We build the foot brake of an all-terrain vehicle and need a hydraulic master cylinder that works its rear disc caliper.
The maker is a mid-size brake-parts firm: casting, forging, machining, pressing, rubber and plastics moulding and surface treatment, with the usual suppliers of springs and standard parts.

1. Supply 50,000 a year.
2. Mount upright on the frame's two M8 bolts, 48 mm apart on a vertical line. The pedal's push line runs parallel to that line, 23 mm away. The frame's mounting face lies 6 mm to one side of the push line and ends 8 mm from the bolts' centres, on the push line's side.
3. The pedal lever pushes upward on a flat end, 55.5 mm below the lower bolt at rest. It can't pull. It slides as it pushes, and drags sideways with up to 0.15 of its push. Its ratio is 4.5 and it gives up to 18 mm of travel.
4. The caliper needs 6.9 MPa for the hardest stop, with no more than 300 N at the foot.
5. Deliver at least 1.9 cm³ to the caliper per stroke, after the reservoir is shut off.
6. Hold 20.7 MPa without leaking or lasting deformation.
7. At rest the brake line must be open to the remote reservoir. The pedal must shut it off within 3 mm of travel.
8. Return by itself when the pedal is released, without drawing in air.
9. The reservoir hose has a 7 mm bore and comes in on the side away from the frame. Its direction differs between vehicles, so it must be aimed by hand.
10. The brake line leaves upward on the push line: flared 4.75 mm tube, ISO 4038 port, M10 x 1.
11. Work with DOT 3 and DOT 4 fluid from -40 to +120 °C, in mud, water and road salt.
12. Stay within 150 mm overall length, 50 mm from the push line on the hose side, and 250 g dry.

The designer's answer:

## What pedal and caliper fix

Three load cases follow from the brief:

- **Hard stop:** 6.9 MPa on the piston.
- **Proof:** 20.7 MPa, with the lever's sideways drag.
- **Empty system:** no fluid stops the piston, so the cylinder needs its own forward stop.

## A bore between two limits

A small bore needs too much travel, and a large one too much foot force. Travel includes 1.85 mm to shut off the reservoir. Force includes 56 N of return spring.

| Bore | Travel for 1.9 cm³ | Foot force, before friction | Result |
|---|---|---|---|
| 12 mm | 18.7 mm | 186 N | exceeds 18 mm |
| **14 mm** | 14.2 mm | 248 N | chosen, with 16 mm stroke |
| 16 mm | 11.3 mm | 321 N | exceeds 300 N |

A 12.7 mm bore would meet both limits. Round a 12 mm rod, though, it leaves a shoulder of only about 0.3 mm, which the stop washer's clearance and the edge chamfer use up. At 14 mm the shoulder is almost 1 mm.

## A push that also drags sideways

A separate pushrod, pivoting in the piston, would tip because the lever doesn't locate its free end. Rod and piston are therefore one brass plunger, guided by a rear land and a front head of 13.95 mm.

Proof push is 20.7 × 154 mm² = 3,190 N, and side drag is 478 N. The weakest section in bending is the rear seal's 10 mm seat. With the push centred and the whole lever taken from the rod's end, bending is at most 478 × 40.5 / 98 = 197 MPa. Thrust adds 41 MPa. The sum, 238 MPa, is below the brass's yield of about 310 MPa. Each millimetre that the push lies off centre can add 33 MPa. The rod's flat end lets the lever touch up to 5.4 mm off centre, which gives about 415 MPa, beyond yield. Before release the flat must be narrowed to keep contact within 2 mm, or the plunger made stronger. The notch at the seat's 0.8 mm root isn't in these sums and has yet to be worked out.

The rod stands out 28 mm. At full stroke 12 mm remains, of which the wiper covers 4.2 mm.

## Shutting off and refilling

A valve inside the piston could shut off the reservoir, but it needs a stem, a spring and a stop within 14 mm. A rubber cup passing a small port needs only a drilled hole.

- The compensating port is 0.7 mm across, 42 mm from the collar's face. The primary cup's sealing edge starts at 40.5 mm and passes the port's far edge at 42.35 mm.
- A 3 mm feed port at 35 mm keeps the piston's waist full.
- On release, fluid passes four 1.2 mm holes in the head and flows round the cup. Cup and piston washer have 0.3 mm to lift.
- Under pressure the 0.2 mm stainless washer covers these holes, so the rubber can't be pressed into them.
- The secondary cup keeps reservoir fluid off the rod. Its lip ends 1.0 mm short of the feed port at full stroke.

## Both ends of travel

The spring pushes the plunger back onto a stop washer, held by a circlip. It gives about 26 N at rest and 56 N at full stroke. The length budget is 28 mm of rod, 43.5 mm to the spring's seat, 36 mm of spring and 25.5 mm beyond it: 133 mm. The 150 mm limit would allow only 17 mm more spring.

In an empty system the spring seat's stem meets the outlet fitting at 16 mm. The spring is then 20 mm long, against at most 17.6 mm solid (16 coils of 1.1 mm). A slot in the stem's tip keeps the outlet open.

## A tight body

Cast iron loses on mass: about 35 cm³ of it weighs 250 g alone. Pressure die casting traps gas in walls this thick, and they could leak. A356 aluminium, gravity die cast and heat treated to T6, suits both the pressure and the volume.

At proof, hoop stress at the bore is 20.7 × (11.5² + 7²) / (11.5² - 7²) = 45 MPa in the barrel. The same sum gives 67 MPa in the 19.3 mm neck, if fluid fills its thread. Under the inlet socket the wall is 3.5 mm and carries about 54 MPa. The compensating port's edge can treble that to about 160 MPa, close to the alloy's yield of about 180 MPa.

The die parts through the lugs and their rib, and the inlet boss points along the pull. The 15 mm socket leaves 5.5 mm from the compensating port's centre to the wall, so a 10 mm drill chuck can reach the floor.

Salt water reaches the outlet joint at the neck. A copper washer and a brass fitting would lie about 0.4 V above the bare aluminium there, and corrode it until the joint leaks and the brake fails. The washer is therefore soft aluminium and the fitting zinc-plated steel: zinc lies about 0.2 V below the body, and corrodes first.

## An inlet that can be aimed

A cast or screwed-in straight spigot can't be aimed, and its hose would need bending room beyond the 50 mm limit. A moulded elbow turns by hand in a rubber grommet. The grommet is squeezed from 4.2 to 3.6 mm of wall, which seals the elbow and holds its direction.

## Pieces and processes

| Piece | Material | Process and what it asks |
|---|---|---|
| Body | A356 | gravity die cast, machined, honed last; draft and fillets |
| Plunger | brass C360 | turned, refill holes drilled; rounded groove roots |
| Piston washer | stainless 301 | stamped, tumbled; no burr at the cup |
| Two cups | EPDM | compression moulded; parting clear of sealing edges |
| Spring seat | steel C10C | cold headed, slotted, zinc plated; no undercuts |
| Return spring | spring steel | coiled, closed ends |
| Stop washer | steel DC01 | stamped, tumbled, zinc plated; loose fits |
| Dust wiper, grommet | EPDM | compression moulded; low beads that strip out |
| Sealing washer | soft aluminium 1050A | stamped, tumbled; web wider than thickness |
| Outlet fitting | steel 11SMn30 | sawn from 17 mm hexagon, turned, zinc plated; thread relief |
| Inlet elbow | PA6-GF30 | injection moulded; two tapered core pins |
| Circlip | spring steel | bought, DIN 472 21 x 1 |

## Order of assembly

1. Stretch the secondary cup over a cone into its groove. Add piston washer, primary cup and spring seat.
2. Push the plunger in from the collar. Add stop washer, circlip and wiper. The wiper's groove is 0.8 mm wide, so the 1 mm circlip slides over it.
3. From the other end, drop in the spring, lay on the aluminium washer and tighten the fitting to 25 N m.
4. Press in the grommet, then the elbow.

## Check against the brief

| Need | Verdict |
|---|---|
| 1. Volume | not shown: the processes suit 50,000 a year, but cycle times and number of dies have yet to be worked out; not costed |
| 2. Frame | met: 8.5 mm holes, 48 mm apart, 23 mm from the axis; lug faces 6 mm off it; the collar's 14.25 mm radius stays short of the frame's edge at 15 mm |
| 3. Lever | position and travel met: rod end 55.5 mm below the lower bolt, 16 mm stroke; strength not met: 238 MPa at proof with a centred push, but about 415 MPa at the flat's edge, so flat or plunger must change; fatigue to be tested |
| 4. Foot force | to be tested: about 265 N, from (1,062 + 56 spring + 15 seals + 61 guides) / 4.5, but the friction is an estimate and the cups drag more under pressure |
| 5. Delivery | met: 154 × 14.15 = 2.2 cm³ |
| 6. Proof | not met with an off-centre push, as in 3; calculated stresses below yield with a centred push, notch at the plunger's seat left out; tightness and lasting deformation to be tested |
| 7. Reservoir | not met with dirty fluid, which can block the port at rest; with clean fluid it is open at rest and shut by 1.9 mm |
| 8. Return | to be tested, above all at -40 °C; seal drag is an estimated 10 to 15 N against 26 N |
| 9. Hose | met: 9 mm barb, turns full circle; holding torque to be tested |
| 10. Line | met: M10 x 1 port on the axis |
| 11. Environment | to be tested: materials chosen for it, with zinc instead of copper and brass against the aluminium at the neck |
| 12. Size and mass | met: 133 mm, 43 mm, and about 0.2 kg (body 95 g, plunger 63 g, fitting 34 g, rest about 20 g) |

The lip's margin and the unvented room are deliberate trade-offs. The other weak spots stay open, and the port's feed must change before release, as must the rod's flat or the plunger:

- The secondary lip's 1.0 mm margin falls to 0.5 mm if the cup sits forward in its groove.
- The 0.7 mm port needs clean fluid: dirt that blocks it traps hot fluid, and the brake drags or locks. A strainer finer than the port must sit between reservoir and port, and its flow at -40 °C must be tested. Its mesh, area and seat have yet to be worked out, and the model doesn't have it.
- The greased room behind the piston has no vent, which keeps water out. Its air expands on the stroke and pulls back with about 2 N.
- Salt uses up the outlet fitting's zinc in time. The bare steel can then corrode the aluminium at the neck until the joint leaks and the brake fails. The plating's life in salt needs testing, and so does the tightening torque on the soft washer. The buyer has yet to state the service life; if the plating falls short of it, it must be thicker or the joint covered.
- The bore is honed but not anodised, so its wear needs testing.

design.py (build123d, millimetres) builds the pieces and their assembly, and ends with product, the parts list, where each made piece names the folder of its shop programs. Its other words: bodies: what moves as one, the first standing still; joins: how the copies of a body hold; joints: a tree, each at 0 in the pose drawn; holds_by: the pair that keeps a setting, or hand, or load; flexible: thin and springy; stops: copies that meet at the end of a range; springs: their two ends; order: each copy with the way it comes from, and how far; show: about six seconds of the product at work; stands: false if it is held, hung or bolted down; mounted: what a wall, door or bench holds; part_of: the larger machine; yearly: how many are made in a year; spec: the ratings, loads, sizes and flows of such a product.

FILE: design.py
"""Rear foot-brake master cylinder of an all-terrain vehicle: 14 mm bore, 16 mm stroke."""
from math import cos, hypot, pi, radians, sin, tan

from build123d import *


PROOF_BAR = 207  # three times the working pressure
PEDAL_RUB = 0.15  # the pedal's lever slides on the rod's end, and drags it sideways with this share of its push
BREAK, FINE_BREAK = 0.5, 0.2  # edge chamfers

# Body casting. Stations (_Y) run along the bore from the collar's face, and _X from the bore out along the inlet.
BODY_L = 92
COLLAR_D, COLLAR_L, COLLAR_BLEND = 28.5, 7.5, 3
BARREL_D, BARREL_Y = 23, 77.5
NECK_D, NECK_Y = 19.3, 81.5
BOSS_D, BOSS_FLATS, BOSS_Y, BOSS_X = 25, 22.6, 40, 25
LUG_Y, LUG_PITCH, LUG_Z = 27.5, 48, 23
LUG_R, LUG_T, LUG_FLANK = 7.5, 12, 14
LUG_HOLE = 8.5  # for M8 frame bolts
RIB_T, RIB_Z, RIB_R = 4, 22, 1.5
DRAFT, BOSS_DRAFT, BLEND_R, ROOT_R, EDGE_R = 3, 1.5, 2, 1.5, 1.2
SEAM_W, SEAM_H, SEAM_RISE, SEAM_RUN, SEAM_Y = 1.6, 0.2, 0.3, 0.7, 2.5
LUG_STATIONS = (LUG_Y, LUG_Y + LUG_PITCH)
AXIS_Z = COLLAR_D / 2 + SEAM_H

# Body machining
DRILL_POINT = 140
BORE, BORE_Y = 14, 66  # honed to H7 and Ra 0.4
BORE_DRILL, BORE_DRILL_Y, BORE_LEAD = 13.8, 67, 1.2
MOUTH_D, MOUTH_Y = 21, 6.8
GROOVE_D, GROOVE_W, GROOVE_Y = 22, 1.1, 3.9  # for a circlip DIN 472 21 x 1
THREAD_D, THREAD_P, TAP_DEPTH = 14, 1.5, 22  # M14 x 1.5
SOCKET_D, SOCKET_X = 15, 10.5  # leaves 5 mm round the compensating port for its drill's chuck
CATCH_GROOVE = 0.8  # depth of the grooves that hold the wiper's and the grommet's beads
WIPER_GROOVE_Y, WIPER_GROOVE_W = 1.3, 0.8  # narrower than the circlip, which slides over it
SOCKET_GROOVE_X, SOCKET_GROOVE_W = 16, 3  # wide enough for the bead to move in as the grommet grows
FEED_D, FEED_Y = 3, 35
VENT_D, VENT_Y = 0.7, 42  # compensating port, open at rest even with the cup against the spring seat
VENT_X = 8  # the feed port's drill sinks the compensating port's mouth to here

# Stop washer and circlip
CLIP_T, CLIP_B, CLIP_EAR, CLIP_HOLE, CLIP_GAP = 1, 2.4, 4, 2, 50  # DIN 472 21 x 1
STOP_D, STOP_HOLE, STOP_T = 20.6, 12.4, 1.5
STOP_Y = GROOVE_Y + CLIP_T

# Plunger, at its stations when at rest
ROD_D, ROD_OUT, ROD_CHAMFER = 12, 28, 0.6
STROKE = 16
LAND_D, SECONDARY_D, WAIST_D, THROAT_D, PRIMARY_D = BORE - 0.05, 10, 12.5, 8, 8
LAND_Y, SECONDARY_Y, THROAT_Y, HEAD_Y, PRIMARY_Y = STOP_Y + STOP_T, 12.5, 29, 34.5, 37
SEAT_W, GROOVE_R = 4.5, 0.8  # the cups' seats, and the roots of the plunger's two grooves
REFILL_D, REFILL_SINK, REFILL_PCD, REFILLS = 1.2, 1.5, 11, 4
PIN_HOLE, PIN_HOLE_L, CENTRE_D = 4.7, 5, 5.6  # takes the spring seat's pin
NOSE_Y = PRIMARY_Y + SEAT_W

# Piston washer: it covers the refill holes under pressure, and lifts with the cup on the way back
SHIM_D, SHIM_HOLE, SHIM_T = 13.5, PRIMARY_D + 0.2, 0.2

# Cups, drawn free. Their lips bend, and each presses on the bore with about 5 N. The secondary's hole is the larger
CUP_L, CUP_WEB, CUP_VEE = 4, 1.8, 1
CUP_D, CUP_GRIP = BORE + 0.6, 0.4  # over the outer sealing edge, and the inner one's grip on its seat
CUP_EDGE, CUP_RELIEF = 3.3, 0.1  # beyond the sealing edges the lips' ends stand clear of bore and seat
PRIMARY_HEEL, SECONDARY_HEEL = BORE - 0.4, BORE - 0.2  # fluid refills round the primary's heel
PRIMARY_LIP, SECONDARY_LIP = 0.6, 0.4

# Outlet fitting and its washer
SEAL_D, SEAL_HOLE, SEAL_T = 19.3, 14.2, 1.5
HEX_AF, HEX_L, HEX_CORNERS, HEX_TURN = 17, 11.5, 19.3, 7
SHANK_L, PILOT_L, RELIEF_D, RELIEF_W = 18.5, 1, 11.8, 2.5
POCKET_D, POCKET_L = 10.2, 4.5  # takes the spring's far end
PORT_D, PORT_P, PORT_TAP, PORT_L = 10, 1, 8.5, 10  # ISO 4038 port, M10 x 1 for flared 4.75 mm brake tube
PORT_CONE, OUTLET_D = 120, 3.3
FITTING_Y = BODY_L + SEAL_T

# Return spring, and its seat, which keeps the primary cup on and whose stem ends the stroke
SPRING_D, SPRING_WIRE, SPRING_COILS, SPRING_FREE = 9.6, 1.1, 13, 50  # 26 N at rest, 56 N at full stroke
FLANGE_D, FLANGE_T, STEM_D, PIN_D, PIN_L, SEAT_R = 10.5, 2, 7, 4.5, 4.5, 0.3
SLOT_W, SLOT_L = 1.5, 2  # keeps the outlet open when the stem lies on it
SPRING_Y = NOSE_Y + FLANGE_T
SPRING_L = FITTING_Y - SHANK_L + POCKET_L - SPRING_Y
STEM_L = SPRING_L - STROKE

# Dust wiper, drawn free. It shuts the greased room behind the piston all round; the air in there expands on the stroke, and pulls back with 2 N
WIPER_STEP_D, WIPER_STEP, WIPER_BASE_D, WIPER_TIP_D, WIPER_OUT = 20, 0.6, 17.5, 15.5, 4.2
WIPER_D, WIPER_IN, WIPER_RELIEF_D = MOUTH_D + 0.8, 3.6, 14.5
WIPER_LIP_D, WIPER_LIP_L = ROD_D - 0.5, 0.6
BEAD, BEAD_PLAY = 0.6, 0.1  # height of the wiper's and the grommet's beads, and their end play

# Inlet grommet, drawn free, and elbow
TUBE_D, PASSAGE_D, PIN_DRAFT = 7.8, 3.4, 0.5
RIM_D, RIM_T = 17, 1.6
GROMMET_D, GROMMET_HOLE, GROMMET_L = SOCKET_D + 0.6, TUBE_D - 0.6, 8
CATCH_ROOM = 1.2  # squeezed, the grommet grows 0.6 to 1.1 longer, and the catch still comes out behind it
ELBOW_X, ELBOW_SWIVEL, LEG_L, CROTCH_R = 37.5, 50, 22.5, 1
BARB_D, BARB_TIP_D, BARB_L = 9, 6.2, 6.5  # for reservoir hose of 7 mm bore
STOP_FLANGE_D, STOP_FLANGE_T = 14.5, 2.8
PAD_D, PAD_T, PAD_OUT, PAD_CROWN = 9.5, 1.5, 3.2, 0.8
CATCH_D, CATCH_L = 9, 3  # snaps behind the grommet
SPIGOT_L = ELBOW_X - BOSS_X + GROMMET_L + CATCH_ROOM + CATCH_L
MITRE = Plane((0, 0, 0), z_dir=(1, 1, 0))


def drill_point(d):
    return d / 2 / tan(radians(DRILL_POINT / 2))


def lug_outline():
    flank = radians(LUG_FLANK)
    foot = LUG_R / cos(flank) + LUG_Z * tan(flank)
    with BuildSketch() as lug:
        with BuildLine():
            crown = CenterArc((0, LUG_Z), LUG_R, LUG_FLANK, 180 - 2 * LUG_FLANK)
            Polyline(crown @ 1, (-foot, 0), (foot, 0), crown @ 0)
        make_face()
    return lug.sketch


def barrel_outline():
    with BuildSketch() as barrel:
        Polygon((0, 0), (BODY_L, 0), (BODY_L, NECK_D / 2), (NECK_Y, NECK_D / 2), (BARREL_Y, BARREL_D / 2),
                (COLLAR_L + COLLAR_BLEND, BARREL_D / 2), (COLLAR_L, COLLAR_D / 2), (0, COLLAR_D / 2), align=None)
        fillet([v for v in barrel.vertices() if v.Y > 0 and v.X < BODY_L], BLEND_R)
    return barrel.sketch


def make_lugs():
    """Both lugs and the rib between them, on one side of the die's parting."""
    with BuildPart() as lug:
        with BuildSketch(Plane.YZ):
            add(lug_outline())
        extrude(amount=LUG_T / 2)
        draft([f for f in lug.faces() if f.normal_at().Z > 0.1], Plane.YZ, DRAFT)
        fillet(lug.edges().group_by(Axis.X)[-1].sort_by(Axis.Z)[1:], EDGE_R)
    with BuildPart() as lugs:
        with Locations(*[(0, y, 0) for y in LUG_STATIONS]):
            add(lug.part)
        with BuildSketch(Plane.XZ.offset(-LUG_Y)) as rib:
            Rectangle(RIB_T / 2, RIB_Z, align=Align.MIN)
            fillet(rib.vertices().sort_by_distance((RIB_T, RIB_Z))[0], RIB_R)
        extrude(amount=-LUG_PITCH)
        fillet([e for e in lugs.edges(Select.NEW) if min(e.center().X, e.center().Z) > 0.1], BLEND_R)
    return lugs.part


def make_side(inlet):
    """The casting on one side of the die's parting, with or without the inlet boss."""
    with BuildPart() as side:
        with BuildSketch(Plane.YZ):
            add(barrel_outline())
        revolve(axis=Axis.Y, revolution_arc=180)
        if inlet:
            with BuildSketch(Plane.YZ):
                with Locations((BOSS_Y, 0)):
                    Circle(BOSS_D / 2)
                    Rectangle(2 * BOSS_D, BOSS_FLATS, mode=Mode.INTERSECT)
            extrude(amount=BOSS_X, taper=BOSS_DRAFT)
            fillet([e for e in side.edges(Select.NEW) if e.center().X > 0.1], BLEND_R)
            fillet(side.edges().group_by(Axis.X)[-1], EDGE_R)
        add(make_lugs())
        fillet([e for e in side.edges(Select.NEW) if e.center().X > 0.1], ROOT_R)
    return side.part


def make_seam():
    """The low ridge that the die's parting leaves along barrel, lugs and rib."""
    with BuildPart() as seam:
        with BuildSketch(Plane.YZ) as outline:
            add(barrel_outline())
            mirror(about=Plane.XZ)
            with Locations(*[(y, 0) for y in LUG_STATIONS]):
                add(lug_outline())
            with Locations((LUG_Y, 0)):
                Rectangle(LUG_PITCH, RIB_Z, align=Align.MIN)
            fillet([v for v in outline.vertices() if 0 < v.Y < LUG_Z and -2 * LUG_R < v.X - LUG_Y < LUG_PITCH + 2 * LUG_R], BLEND_R)
            offset(amount=SEAM_H)
            with Locations((SEAM_Y, 0)):
                Rectangle(BODY_L - SEAM_Y - BREAK, 4 * LUG_Z, align=(Align.MIN, Align.CENTER), mode=Mode.INTERSECT)
        extrude(amount=SEAM_W / 2, both=True)
        for end in (0, -1):
            flank = seam.faces().sort_by(Axis.X)[end]
            chamfer(flank.edges(), SEAM_RISE, SEAM_RUN, reference=flank)
    return seam.part


def make_casting():
    with BuildPart() as casting:
        add(make_seam())
        add(make_side(inlet=True))
        add(make_side(inlet=False).mirror(Plane.YZ))
    return casting.part


def make_body():
    tap_r = (THREAD_D - THREAD_P) / 2
    point = drill_point(BORE_DRILL - 2 * tap_r)
    with BuildPart() as body:
        add(make_casting())
        with BuildSketch():  # mouth with its two grooves, bore and outlet thread
            Polygon((0, 0), (MOUTH_D / 2 + BREAK, 0), (MOUTH_D / 2, BREAK), (MOUTH_D / 2, GROOVE_Y),
                    (GROOVE_D / 2, GROOVE_Y), (GROOVE_D / 2, GROOVE_Y + GROOVE_W), (MOUTH_D / 2, GROOVE_Y + GROOVE_W),
                    (MOUTH_D / 2, MOUTH_Y), (BORE / 2 + BORE_LEAD * tan(radians(30)), MOUTH_Y), (BORE / 2, MOUTH_Y + BORE_LEAD),
                    (BORE / 2, BORE_Y), (BORE_DRILL / 2, BORE_Y), (BORE_DRILL / 2, BORE_DRILL_Y), (tap_r, BORE_DRILL_Y + point),
                    (tap_r, BODY_L - TAP_DEPTH), (THREAD_D / 2, BODY_L - TAP_DEPTH), (THREAD_D / 2, BODY_L - FINE_BREAK),
                    (THREAD_D / 2 + FINE_BREAK, BODY_L), (0, BODY_L), align=None)
            with Locations((0, WIPER_GROOVE_Y)):
                Rectangle(MOUTH_D / 2 + CATCH_GROOVE, WIPER_GROOVE_W, align=Align.MIN)
        revolve(axis=Axis.Y, mode=Mode.SUBTRACT)
        with Locations(Plane.YZ.offset(BOSS_X)):  # grommet socket and the two ports
            with Locations((BOSS_Y, 0)):
                CounterSinkHole(SOCKET_D / 2, SOCKET_D / 2 + BREAK, BOSS_X - SOCKET_X, 90)
            with Locations((FEED_Y, 0)):
                Hole(FEED_D / 2, BOSS_X)
        with Locations(Plane.YZ.offset(VENT_X + drill_point(FEED_D))), Locations((VENT_Y, 0)):
            CounterSinkHole(VENT_D / 2, FEED_D / 2, VENT_X, DRILL_POINT)
        with BuildSketch(Plane.YZ.offset(SOCKET_GROOVE_X)):
            with Locations((BOSS_Y, 0)):
                Circle(SOCKET_D / 2 + CATCH_GROOVE)
        extrude(amount=SOCKET_GROOVE_W, mode=Mode.SUBTRACT)
        with Locations(Plane.YZ), Locations(*[(y, LUG_Z) for y in LUG_STATIONS]):
            Hole(LUG_HOLE / 2, LUG_T)
    return body.part


def make_plunger():
    """Rod, rear land, secondary seat, waist, throat, drilled head and primary seat, in one piece."""
    steps = ((ROD_D, -ROD_OUT, LAND_Y), (LAND_D, LAND_Y, SECONDARY_Y), (SECONDARY_D, SECONDARY_Y, SECONDARY_Y + SEAT_W),
             (WAIST_D, SECONDARY_Y + SEAT_W, THROAT_Y), (THROAT_D, THROAT_Y, HEAD_Y), (LAND_D, HEAD_Y, PRIMARY_Y), (PRIMARY_D, PRIMARY_Y, NOSE_Y))
    with BuildPart() as plunger:
        with BuildSketch(Plane.XZ) as half:
            for d, start, end in steps:
                with Locations((0, start)):
                    Rectangle(d / 2, end - start, align=Align.MIN)
            fillet([v for v in half.vertices() if round(2 * v.X, 2) in (SECONDARY_D, THROAT_D) and v.Y < PRIMARY_Y - 1], GROOVE_R)
            chamfer([v for v in half.vertices() if round(2 * v.X, 2) in (LAND_D, WAIST_D)], FINE_BREAK)
            chamfer(half.vertices().sort_by_distance((PRIMARY_D, NOSE_Y))[0], FINE_BREAK)
            chamfer(half.vertices().sort_by_distance((ROD_D, -ROD_OUT))[0], ROD_CHAMFER)
        revolve(axis=Axis.Z)
        with Locations((0, 0, NOSE_Y)):
            CounterSinkHole(PIN_HOLE / 2, CENTRE_D / 2, PIN_HOLE_L, 60)
        with Locations((0, 0, PRIMARY_Y)), PolarLocations(REFILL_PCD / 2, REFILLS):
            CounterSinkHole(REFILL_D / 2, REFILL_SINK / 2, SEAT_W, DRILL_POINT)
    return plunger.part


def make_spring_seat():
    """z = 0 lies on the plunger's nose."""
    tip = FLANGE_T + STEM_L
    with BuildPart() as seat:
        with BuildSketch(Plane.XZ) as half:
            Polygon((0, -PIN_L), (PIN_D / 2, -PIN_L), (PIN_D / 2, 0), (FLANGE_D / 2, 0), (FLANGE_D / 2, FLANGE_T),
                    (STEM_D / 2, FLANGE_T), (STEM_D / 2, tip), (0, tip), align=None)
            fillet([v for v in half.vertices() if v.X > 0], SEAT_R)
        revolve(axis=Axis.Z)
        with Locations((0, 0, tip)):
            Box(FLANGE_D, SLOT_W, 2 * SLOT_L, mode=Mode.SUBTRACT)
    return seat.part


def make_cup(seat, heel, lip, corner):
    """A U-cup, its heel on z = 0 and its lips toward the outlet. The corner clears the root of its seat."""
    inner, outer = seat / 2 + CUP_RELIEF, BORE / 2 - CUP_RELIEF
    vee = ((inner + outer) / 2, CUP_VEE)
    with BuildPart() as cup:
        with BuildSketch(Plane.XZ) as section:
            Polygon((seat / 2 + corner, 0), (heel / 2, 0), (heel / 2, CUP_WEB), (CUP_D / 2, CUP_EDGE), (outer, CUP_L), (outer - lip, CUP_L),
                    vee, (inner + lip, CUP_L), (inner, CUP_L), ((seat - CUP_GRIP) / 2, CUP_EDGE), (seat / 2, CUP_WEB), (seat / 2, corner), align=None)
            fillet(section.vertices().sort_by_distance(vee)[0], lip / 2)
        revolve(axis=Axis.Z)
    return cup.part


def make_primary_cup():
    return make_cup(PRIMARY_D, PRIMARY_HEEL, PRIMARY_LIP, FINE_BREAK)


def make_secondary_cup():
    return make_cup(SECONDARY_D, SECONDARY_HEEL, SECONDARY_LIP, BREAK)


def make_ring(outer, inner, length):
    with BuildPart() as ring:
        with BuildSketch():
            Circle(outer / 2)
            Circle(inner / 2, mode=Mode.SUBTRACT)
        extrude(amount=length)
    return ring.part


def make_return_spring():
    return make_ring(SPRING_D, SPRING_D - 2 * SPRING_WIRE, SPRING_L)


def make_piston_washer():
    return make_ring(SHIM_D, SHIM_HOLE, SHIM_T)


def make_stop_washer():
    return make_ring(STOP_D, STOP_HOLE, STOP_T)


def make_sealing_washer():
    return make_ring(SEAL_D, SEAL_HOLE, SEAL_T)


def make_circlip():
    ears = PolarLocations((GROOVE_D - CLIP_EAR) / 2 - 0.1, 2, -CLIP_GAP / 2, CLIP_GAP, endpoint=True).locations
    with BuildPart() as clip:
        with BuildSketch():
            Circle(GROOVE_D / 2)
            with Locations((CLIP_B / 4, 0)):
                Circle(GROOVE_D / 2 - 0.75 * CLIP_B, mode=Mode.SUBTRACT)
            Polygon((0, 0), *[2 * ear.position for ear in ears], align=None, mode=Mode.SUBTRACT)
            with Locations(*ears):
                Circle(CLIP_EAR / 2)
                Circle(CLIP_HOLE / 2, mode=Mode.SUBTRACT)
        extrude(amount=CLIP_T)
    return clip.part


def make_dust_wiper():
    """z = 0 lies in the collar's face. A bead on the rim snaps into the mouth's outer groove."""
    rim, bead = WIPER_D / 2, WIPER_GROOVE_Y + BEAD_PLAY
    with BuildPart() as wiper:
        with BuildSketch(Plane.XZ):
            Polygon((WIPER_LIP_D / 2, -WIPER_OUT), (WIPER_TIP_D / 2, -WIPER_OUT), (WIPER_BASE_D / 2, -2 * WIPER_STEP),
                    (WIPER_STEP_D / 2, -WIPER_STEP), (WIPER_STEP_D / 2, 0), (rim, BREAK), (rim, bead), (rim + BEAD, bead),
                    (rim + BEAD, bead + FINE_BREAK), (rim, WIPER_GROOVE_Y + WIPER_GROOVE_W), (rim, WIPER_IN - BREAK),
                    (rim - BREAK, WIPER_IN), (WIPER_RELIEF_D / 2, WIPER_IN), (WIPER_RELIEF_D / 2, 0),
                    (WIPER_LIP_D / 2, WIPER_LIP_L - WIPER_OUT), align=None)
        revolve(axis=Axis.Z)
    return wiper.part


def make_outlet_fitting():
    """z = 0 is the sealing shoulder."""
    corner, drill_r, floor = HEX_CORNERS / 2, (PORT_D - PORT_P) / 2, HEX_L - PORT_L
    seat = (drill_r - OUTLET_D / 2) / tan(radians(PORT_CONE / 2))
    lead, relief = (THREAD_D - RELIEF_D) / 2, -PILOT_L - RELIEF_W
    with BuildPart() as fitting:
        with BuildSketch(Plane.XZ):
            Polygon((POCKET_D / 2, -SHANK_L), (RELIEF_D / 2, -SHANK_L), (THREAD_D / 2, lead - SHANK_L), (THREAD_D / 2, relief),
                    (RELIEF_D / 2, relief), (RELIEF_D / 2, -PILOT_L), (THREAD_D / 2, -PILOT_L), (THREAD_D / 2, 0),
                    (corner - BREAK, 0), (corner, BREAK), (corner, HEX_L - BREAK), (corner - BREAK, HEX_L),
                    (PORT_D / 2 + FINE_BREAK, HEX_L), (PORT_D / 2, HEX_L - FINE_BREAK), (PORT_D / 2, HEX_L - PORT_TAP),
                    (drill_r, HEX_L - PORT_TAP), (drill_r, floor), (OUTLET_D / 2, floor - seat),
                    (OUTLET_D / 2, POCKET_L - SHANK_L), (POCKET_D / 2, POCKET_L - SHANK_L), align=None)
        revolve(axis=Axis.Z)
        with BuildSketch():
            RegularPolygon(HEX_AF / 2, 6, major_radius=False)
        extrude(amount=SHANK_L, both=True, mode=Mode.INTERSECT)
    return fitting.part


def make_inlet_grommet():
    """z = 0 lies on the boss's face. Its bead snaps into the socket's groove, and the elbow's spigot keeps it there."""
    r, groove = GROMMET_D / 2, SOCKET_GROOVE_X - BOSS_X
    bead = groove + SOCKET_GROOVE_W - BEAD_PLAY
    with BuildPart() as grommet:
        with BuildSketch(Plane.XZ):
            Polygon((GROMMET_HOLE / 2, -GROMMET_L), (r - BREAK, -GROMMET_L), (r + BEAD, bead - BREAK), (r + BEAD, bead), (r, bead),
                    (r, 0), (RIM_D / 2, 0), (RIM_D / 2, RIM_T - BREAK), (STOP_FLANGE_D / 2 - BREAK, RIM_T),
                    (GROMMET_HOLE / 2 + BREAK, RIM_T), (GROMMET_HOLE / 2, RIM_T - BREAK), align=None)
        revolve(axis=Axis.Z)
    return grommet.part


def make_core_pin(length):
    """One leg's passage along +Y, mitred where it meets the other's."""
    with BuildPart() as pin:
        with BuildSketch(Plane.ZX.offset(-PASSAGE_D)):
            Circle(PASSAGE_D / 2)
        extrude(amount=length + PASSAGE_D, taper=-PIN_DRAFT)
        split(bisect_by=MITRE)
    return pin.part

def make_inlet_elbow():
    """The legs meet at the origin: the spigot points to -X and the hose barb to +Y."""
    r, seat = TUBE_D / 2, BOSS_X + RIM_T - ELBOW_X
    catch = CATCH_L - SPIGOT_L
    lean = STOP_FLANGE_D / 2 * tan(radians(PIN_DRAFT))
    with BuildPart() as elbow:
        with BuildSketch() as spigot:
            Polygon((-SPIGOT_L, 0), (0, 0), (0, r), (seat + STOP_FLANGE_T, r), (seat + STOP_FLANGE_T - lean, STOP_FLANGE_D / 2),
                    (seat + lean, STOP_FLANGE_D / 2), (seat, r), (catch, r), (catch, CATCH_D / 2), (-SPIGOT_L, BARB_TIP_D / 2), align=None)
            fillet([v for v in spigot.vertices() if catch + 1 < v.X < 0], BREAK)
        revolve(axis=Axis.X)
        with BuildSketch():
            Polygon((0, 0), (r, 0), (r, LEG_L - BARB_L), (BARB_D / 2, LEG_L - BARB_L), (BARB_D / 2, LEG_L - BARB_L + BREAK),
                    (BARB_TIP_D / 2, LEG_L), (0, LEG_L), align=None)
        revolve(axis=Axis.Y)
        Sphere(r)
        fillet(elbow.edges().filter_by(GeomType.ELLIPSE), CROTCH_R)
        with BuildSketch(Plane((0, 0, 0), (1, 1, 0), (0, 0, -1))) as pad:  # round pad on the heel
            Polygon((0, 0), (PAD_D / 2, PAD_OUT - PAD_T), (PAD_D / 2, PAD_OUT), (0, PAD_OUT + PAD_CROWN), align=None)
            fillet(pad.vertices().group_by(Axis.X)[-1], BREAK)
        revolve(axis=Axis((0, 0, 0), (1, -1, 0)))
        add(make_core_pin(LEG_L + 1), mode=Mode.SUBTRACT)
        add(make_core_pin(SPIGOT_L + 1).mirror(MITRE), mode=Mode.SUBTRACT)
    return elbow.part


def on_bore(y, turn=0):
    return Location((0, y, AXIS_Z), (-90, 0, turn))


if __name__ == "__main__":
    assembly = Compound(children=[
        Location((0, 0, AXIS_Z)) * make_body(),  # Body-1
        on_bore(0) * make_plunger(),  # Plunger-1
        on_bore(PRIMARY_Y) * make_piston_washer(),  # Piston washer-1
        on_bore(PRIMARY_Y + SHIM_T) * make_primary_cup(),  # Primary cup-1
        on_bore(SECONDARY_Y) * make_secondary_cup(),  # Secondary cup-1
        on_bore(NOSE_Y) * make_spring_seat(),  # Spring seat-1
        on_bore(SPRING_Y) * make_return_spring(),  # Return spring-1
        on_bore(STOP_Y) * make_stop_washer(),  # Stop washer-1
        on_bore(GROOVE_Y) * make_circlip(),  # Circlip-1
        on_bore(0) * make_dust_wiper(),  # Dust wiper-1
        on_bore(BODY_L) * make_sealing_washer(),  # Sealing washer-1
        on_bore(FITTING_Y, HEX_TURN) * make_outlet_fitting(),  # Outlet fitting-1
        Location((BOSS_X, BOSS_Y, AXIS_Z), (0, 90, 0)) * make_inlet_grommet(),  # Inlet grommet-1
        Location((ELBOW_X, BOSS_Y, AXIS_Z), (ELBOW_SWIVEL, 0, 0)) * make_inlet_elbow(),  # Inlet elbow-1
    ])

product = {
    "name": "Rear brake master cylinder",
    "yearly": 50000,
    "part_of": "all-terrain vehicle's foot brake",
    "stands": False,
    "mounted": ["Body-1"],
    "pieces": {
        "Body": {"folder": "body", "material": "aluminium A356", "finish": "cast aluminium",
                 "threads": [{"male": False, "d": THREAD_D, "pitch": THREAD_P, "from": [0, BODY_L, 0], "to": [0, BODY_L - TAP_DEPTH, 0]}]},
        "Plunger": {"folder": "plunger", "material": "brass C360", "finish": "brass"},
        "Piston washer": {"folder": "piston_washer", "material": "stainless spring steel 301", "finish": "stainless steel"},
        "Primary cup": {"folder": "primary_cup", "material": "rubber EPDM", "finish": "black rubber"},
        "Secondary cup": {"folder": "secondary_cup", "material": "rubber EPDM", "finish": "black rubber"},
        "Spring seat": {"folder": "spring_seat", "material": "cold-heading steel C10C", "finish": "zinc steel"},
        "Return spring": {"folder": "return_spring", "material": "spring steel", "finish": "steel"},
        "Stop washer": {"folder": "stop_washer", "material": "steel DC01", "finish": "zinc steel"},
        "Circlip": {"bought": "circlip DIN 472 21 x 1, zinc plated", "material": "spring steel", "finish": "zinc steel", "flexible": True},
        "Dust wiper": {"folder": "dust_wiper", "material": "rubber EPDM", "finish": "black rubber"},
        "Sealing washer": {"folder": "sealing_washer", "material": "soft aluminium 1050A", "finish": "aluminium"},
        "Outlet fitting": {"folder": "outlet_fitting", "material": "free-cutting steel 11SMn30", "finish": "zinc steel",
                           "threads": [{"male": True, "d": THREAD_D, "pitch": THREAD_P, "from": [0, 0, -PILOT_L - RELIEF_W], "to": [0, 0, -SHANK_L]}]},
        "Inlet grommet": {"folder": "inlet_grommet", "material": "rubber EPDM", "finish": "black rubber"},
        "Inlet elbow": {"folder": "inlet_elbow", "material": "PA6-GF30", "finish": "black plastic"},
    },
    "bodies": {"body": ["Body-1"], "piston": ["Plunger-1", "Piston washer-1", "Primary cup-1", "Secondary cup-1", "Spring seat-1"],
               "elbow": ["Inlet elbow-1"]},
    "joins": [["Dust wiper-1", "Body-1", "snap"], ["Inlet grommet-1", "Body-1", "snap"], ["Circlip-1", "Body-1", "snap"]],
    "joints": [
        {"name": "stroke", "type": "slide", "on": "body", "moves": "piston", "at": [0, 0, AXIS_Z], "axis": [0, 1, 0], "range": [0, STROKE]},
        {"name": "swivel", "type": "hinge", "on": "body", "moves": "elbow", "at": [BOSS_X, BOSS_Y, AXIS_Z], "axis": [1, 0, 0],
         "holds_by": ["Inlet grommet-1", "Inlet elbow-1"]},
    ],
    "stops": [{"joint": "stroke", "at": 0, "between": ["Plunger-1", "Stop washer-1"]},
              {"joint": "stroke", "at": STROKE, "between": ["Spring seat-1", "Outlet fitting-1"]}],
    "springs": [{"copy": "Return spring-1", "from": ["piston", [0, SPRING_Y, AXIS_Z]], "to": ["body", [0, SPRING_Y + SPRING_L, AXIS_Z]]}],
    "order": [
        {"put": ["Body-1"]},
        {"group": "piston", "steps": [  # the secondary cup is stretched by 45% over a cone, not slid straight on
            {"put": ["Plunger-1"]},
            {"put": ["Secondary cup-1"], "from": [0, 1, 0], "travel": 40},
            {"put": ["Piston washer-1"], "from": [0, 1, 0], "travel": 10},
            {"put": ["Primary cup-1"], "from": [0, 1, 0], "travel": 10},
            {"put": ["Spring seat-1"], "from": [0, 1, 0], "travel": 10}]},
        {"put": ["@piston"], "from": [0, -1, 0], "travel": 75},
        {"put": ["Stop washer-1"], "from": [0, -1, 0], "travel": 40},
        {"put": ["Circlip-1"], "from": [0, -1, 0], "travel": 40},
        {"put": ["Dust wiper-1"], "from": [0, -1, 0], "travel": 40},
        {"put": ["Return spring-1"], "from": [0, 1, 0], "travel": 55},
        {"put": ["Sealing washer-1"], "from": [0, 1, 0], "travel": 10},
        {"put": ["Outlet fitting-1"], "from": [0, 1, 0], "travel": 25},  # tightened to 25 N m, which crushes the soft washer
        {"put": ["Inlet grommet-1"], "from": [1, 0, 0], "travel": 15},
        {"put": ["Inlet elbow-1"], "from": [1, 0, 0], "travel": 20},
    ],
    "show": [{"move": {"stroke": STROKE}, "seconds": 1.2}, {"move": {"stroke": 0}, "seconds": 0.6},
             {"move": {"swivel": -45}, "seconds": 1}, {"move": {"stroke": STROKE}, "seconds": 1.2},
             {"move": {"stroke": 0}, "seconds": 0.6}, {"move": {"swivel": 0}, "seconds": 1}],
    "spec": {
        "size": [None, ROD_OUT + FITTING_Y + HEX_L, None],
        "grams": 200,
        "mates": [["Outlet fitting-1", "M10x1"], ["Body-1", f"holes {LUG_PITCH}"]],
        "loads": [{"in": "Body-1", "bar": PROOF_BAR}, {"in": "Outlet fitting-1", "bar": PROOF_BAR},
                  {"on": "Plunger-1", "newtons": PROOF_BAR / 10 * pi * BORE ** 2 / 4 * hypot(1, PEDAL_RUB),
                   "way": [0, 1, PEDAL_RUB], "at": [0, -ROD_OUT, AXIS_Z]}],
        # The way from the reservoir, at the pressure of the venting test; only what lies ahead of the primary cup sees PROOF_BAR
        "flows": [{"of": "brake fluid", "bar": 2, "bore": VENT_D, "open": {"stroke": 0}, "shut": {"stroke": 5},
                   "in": [ELBOW_X, BOSS_Y + LEG_L / 2 * cos(radians(ELBOW_SWIVEL)), AXIS_Z + LEG_L / 2 * sin(radians(ELBOW_SWIVEL))],
                   "out": [0, FITTING_Y + HEX_L / 2, AXIS_Z]}],
    },
}
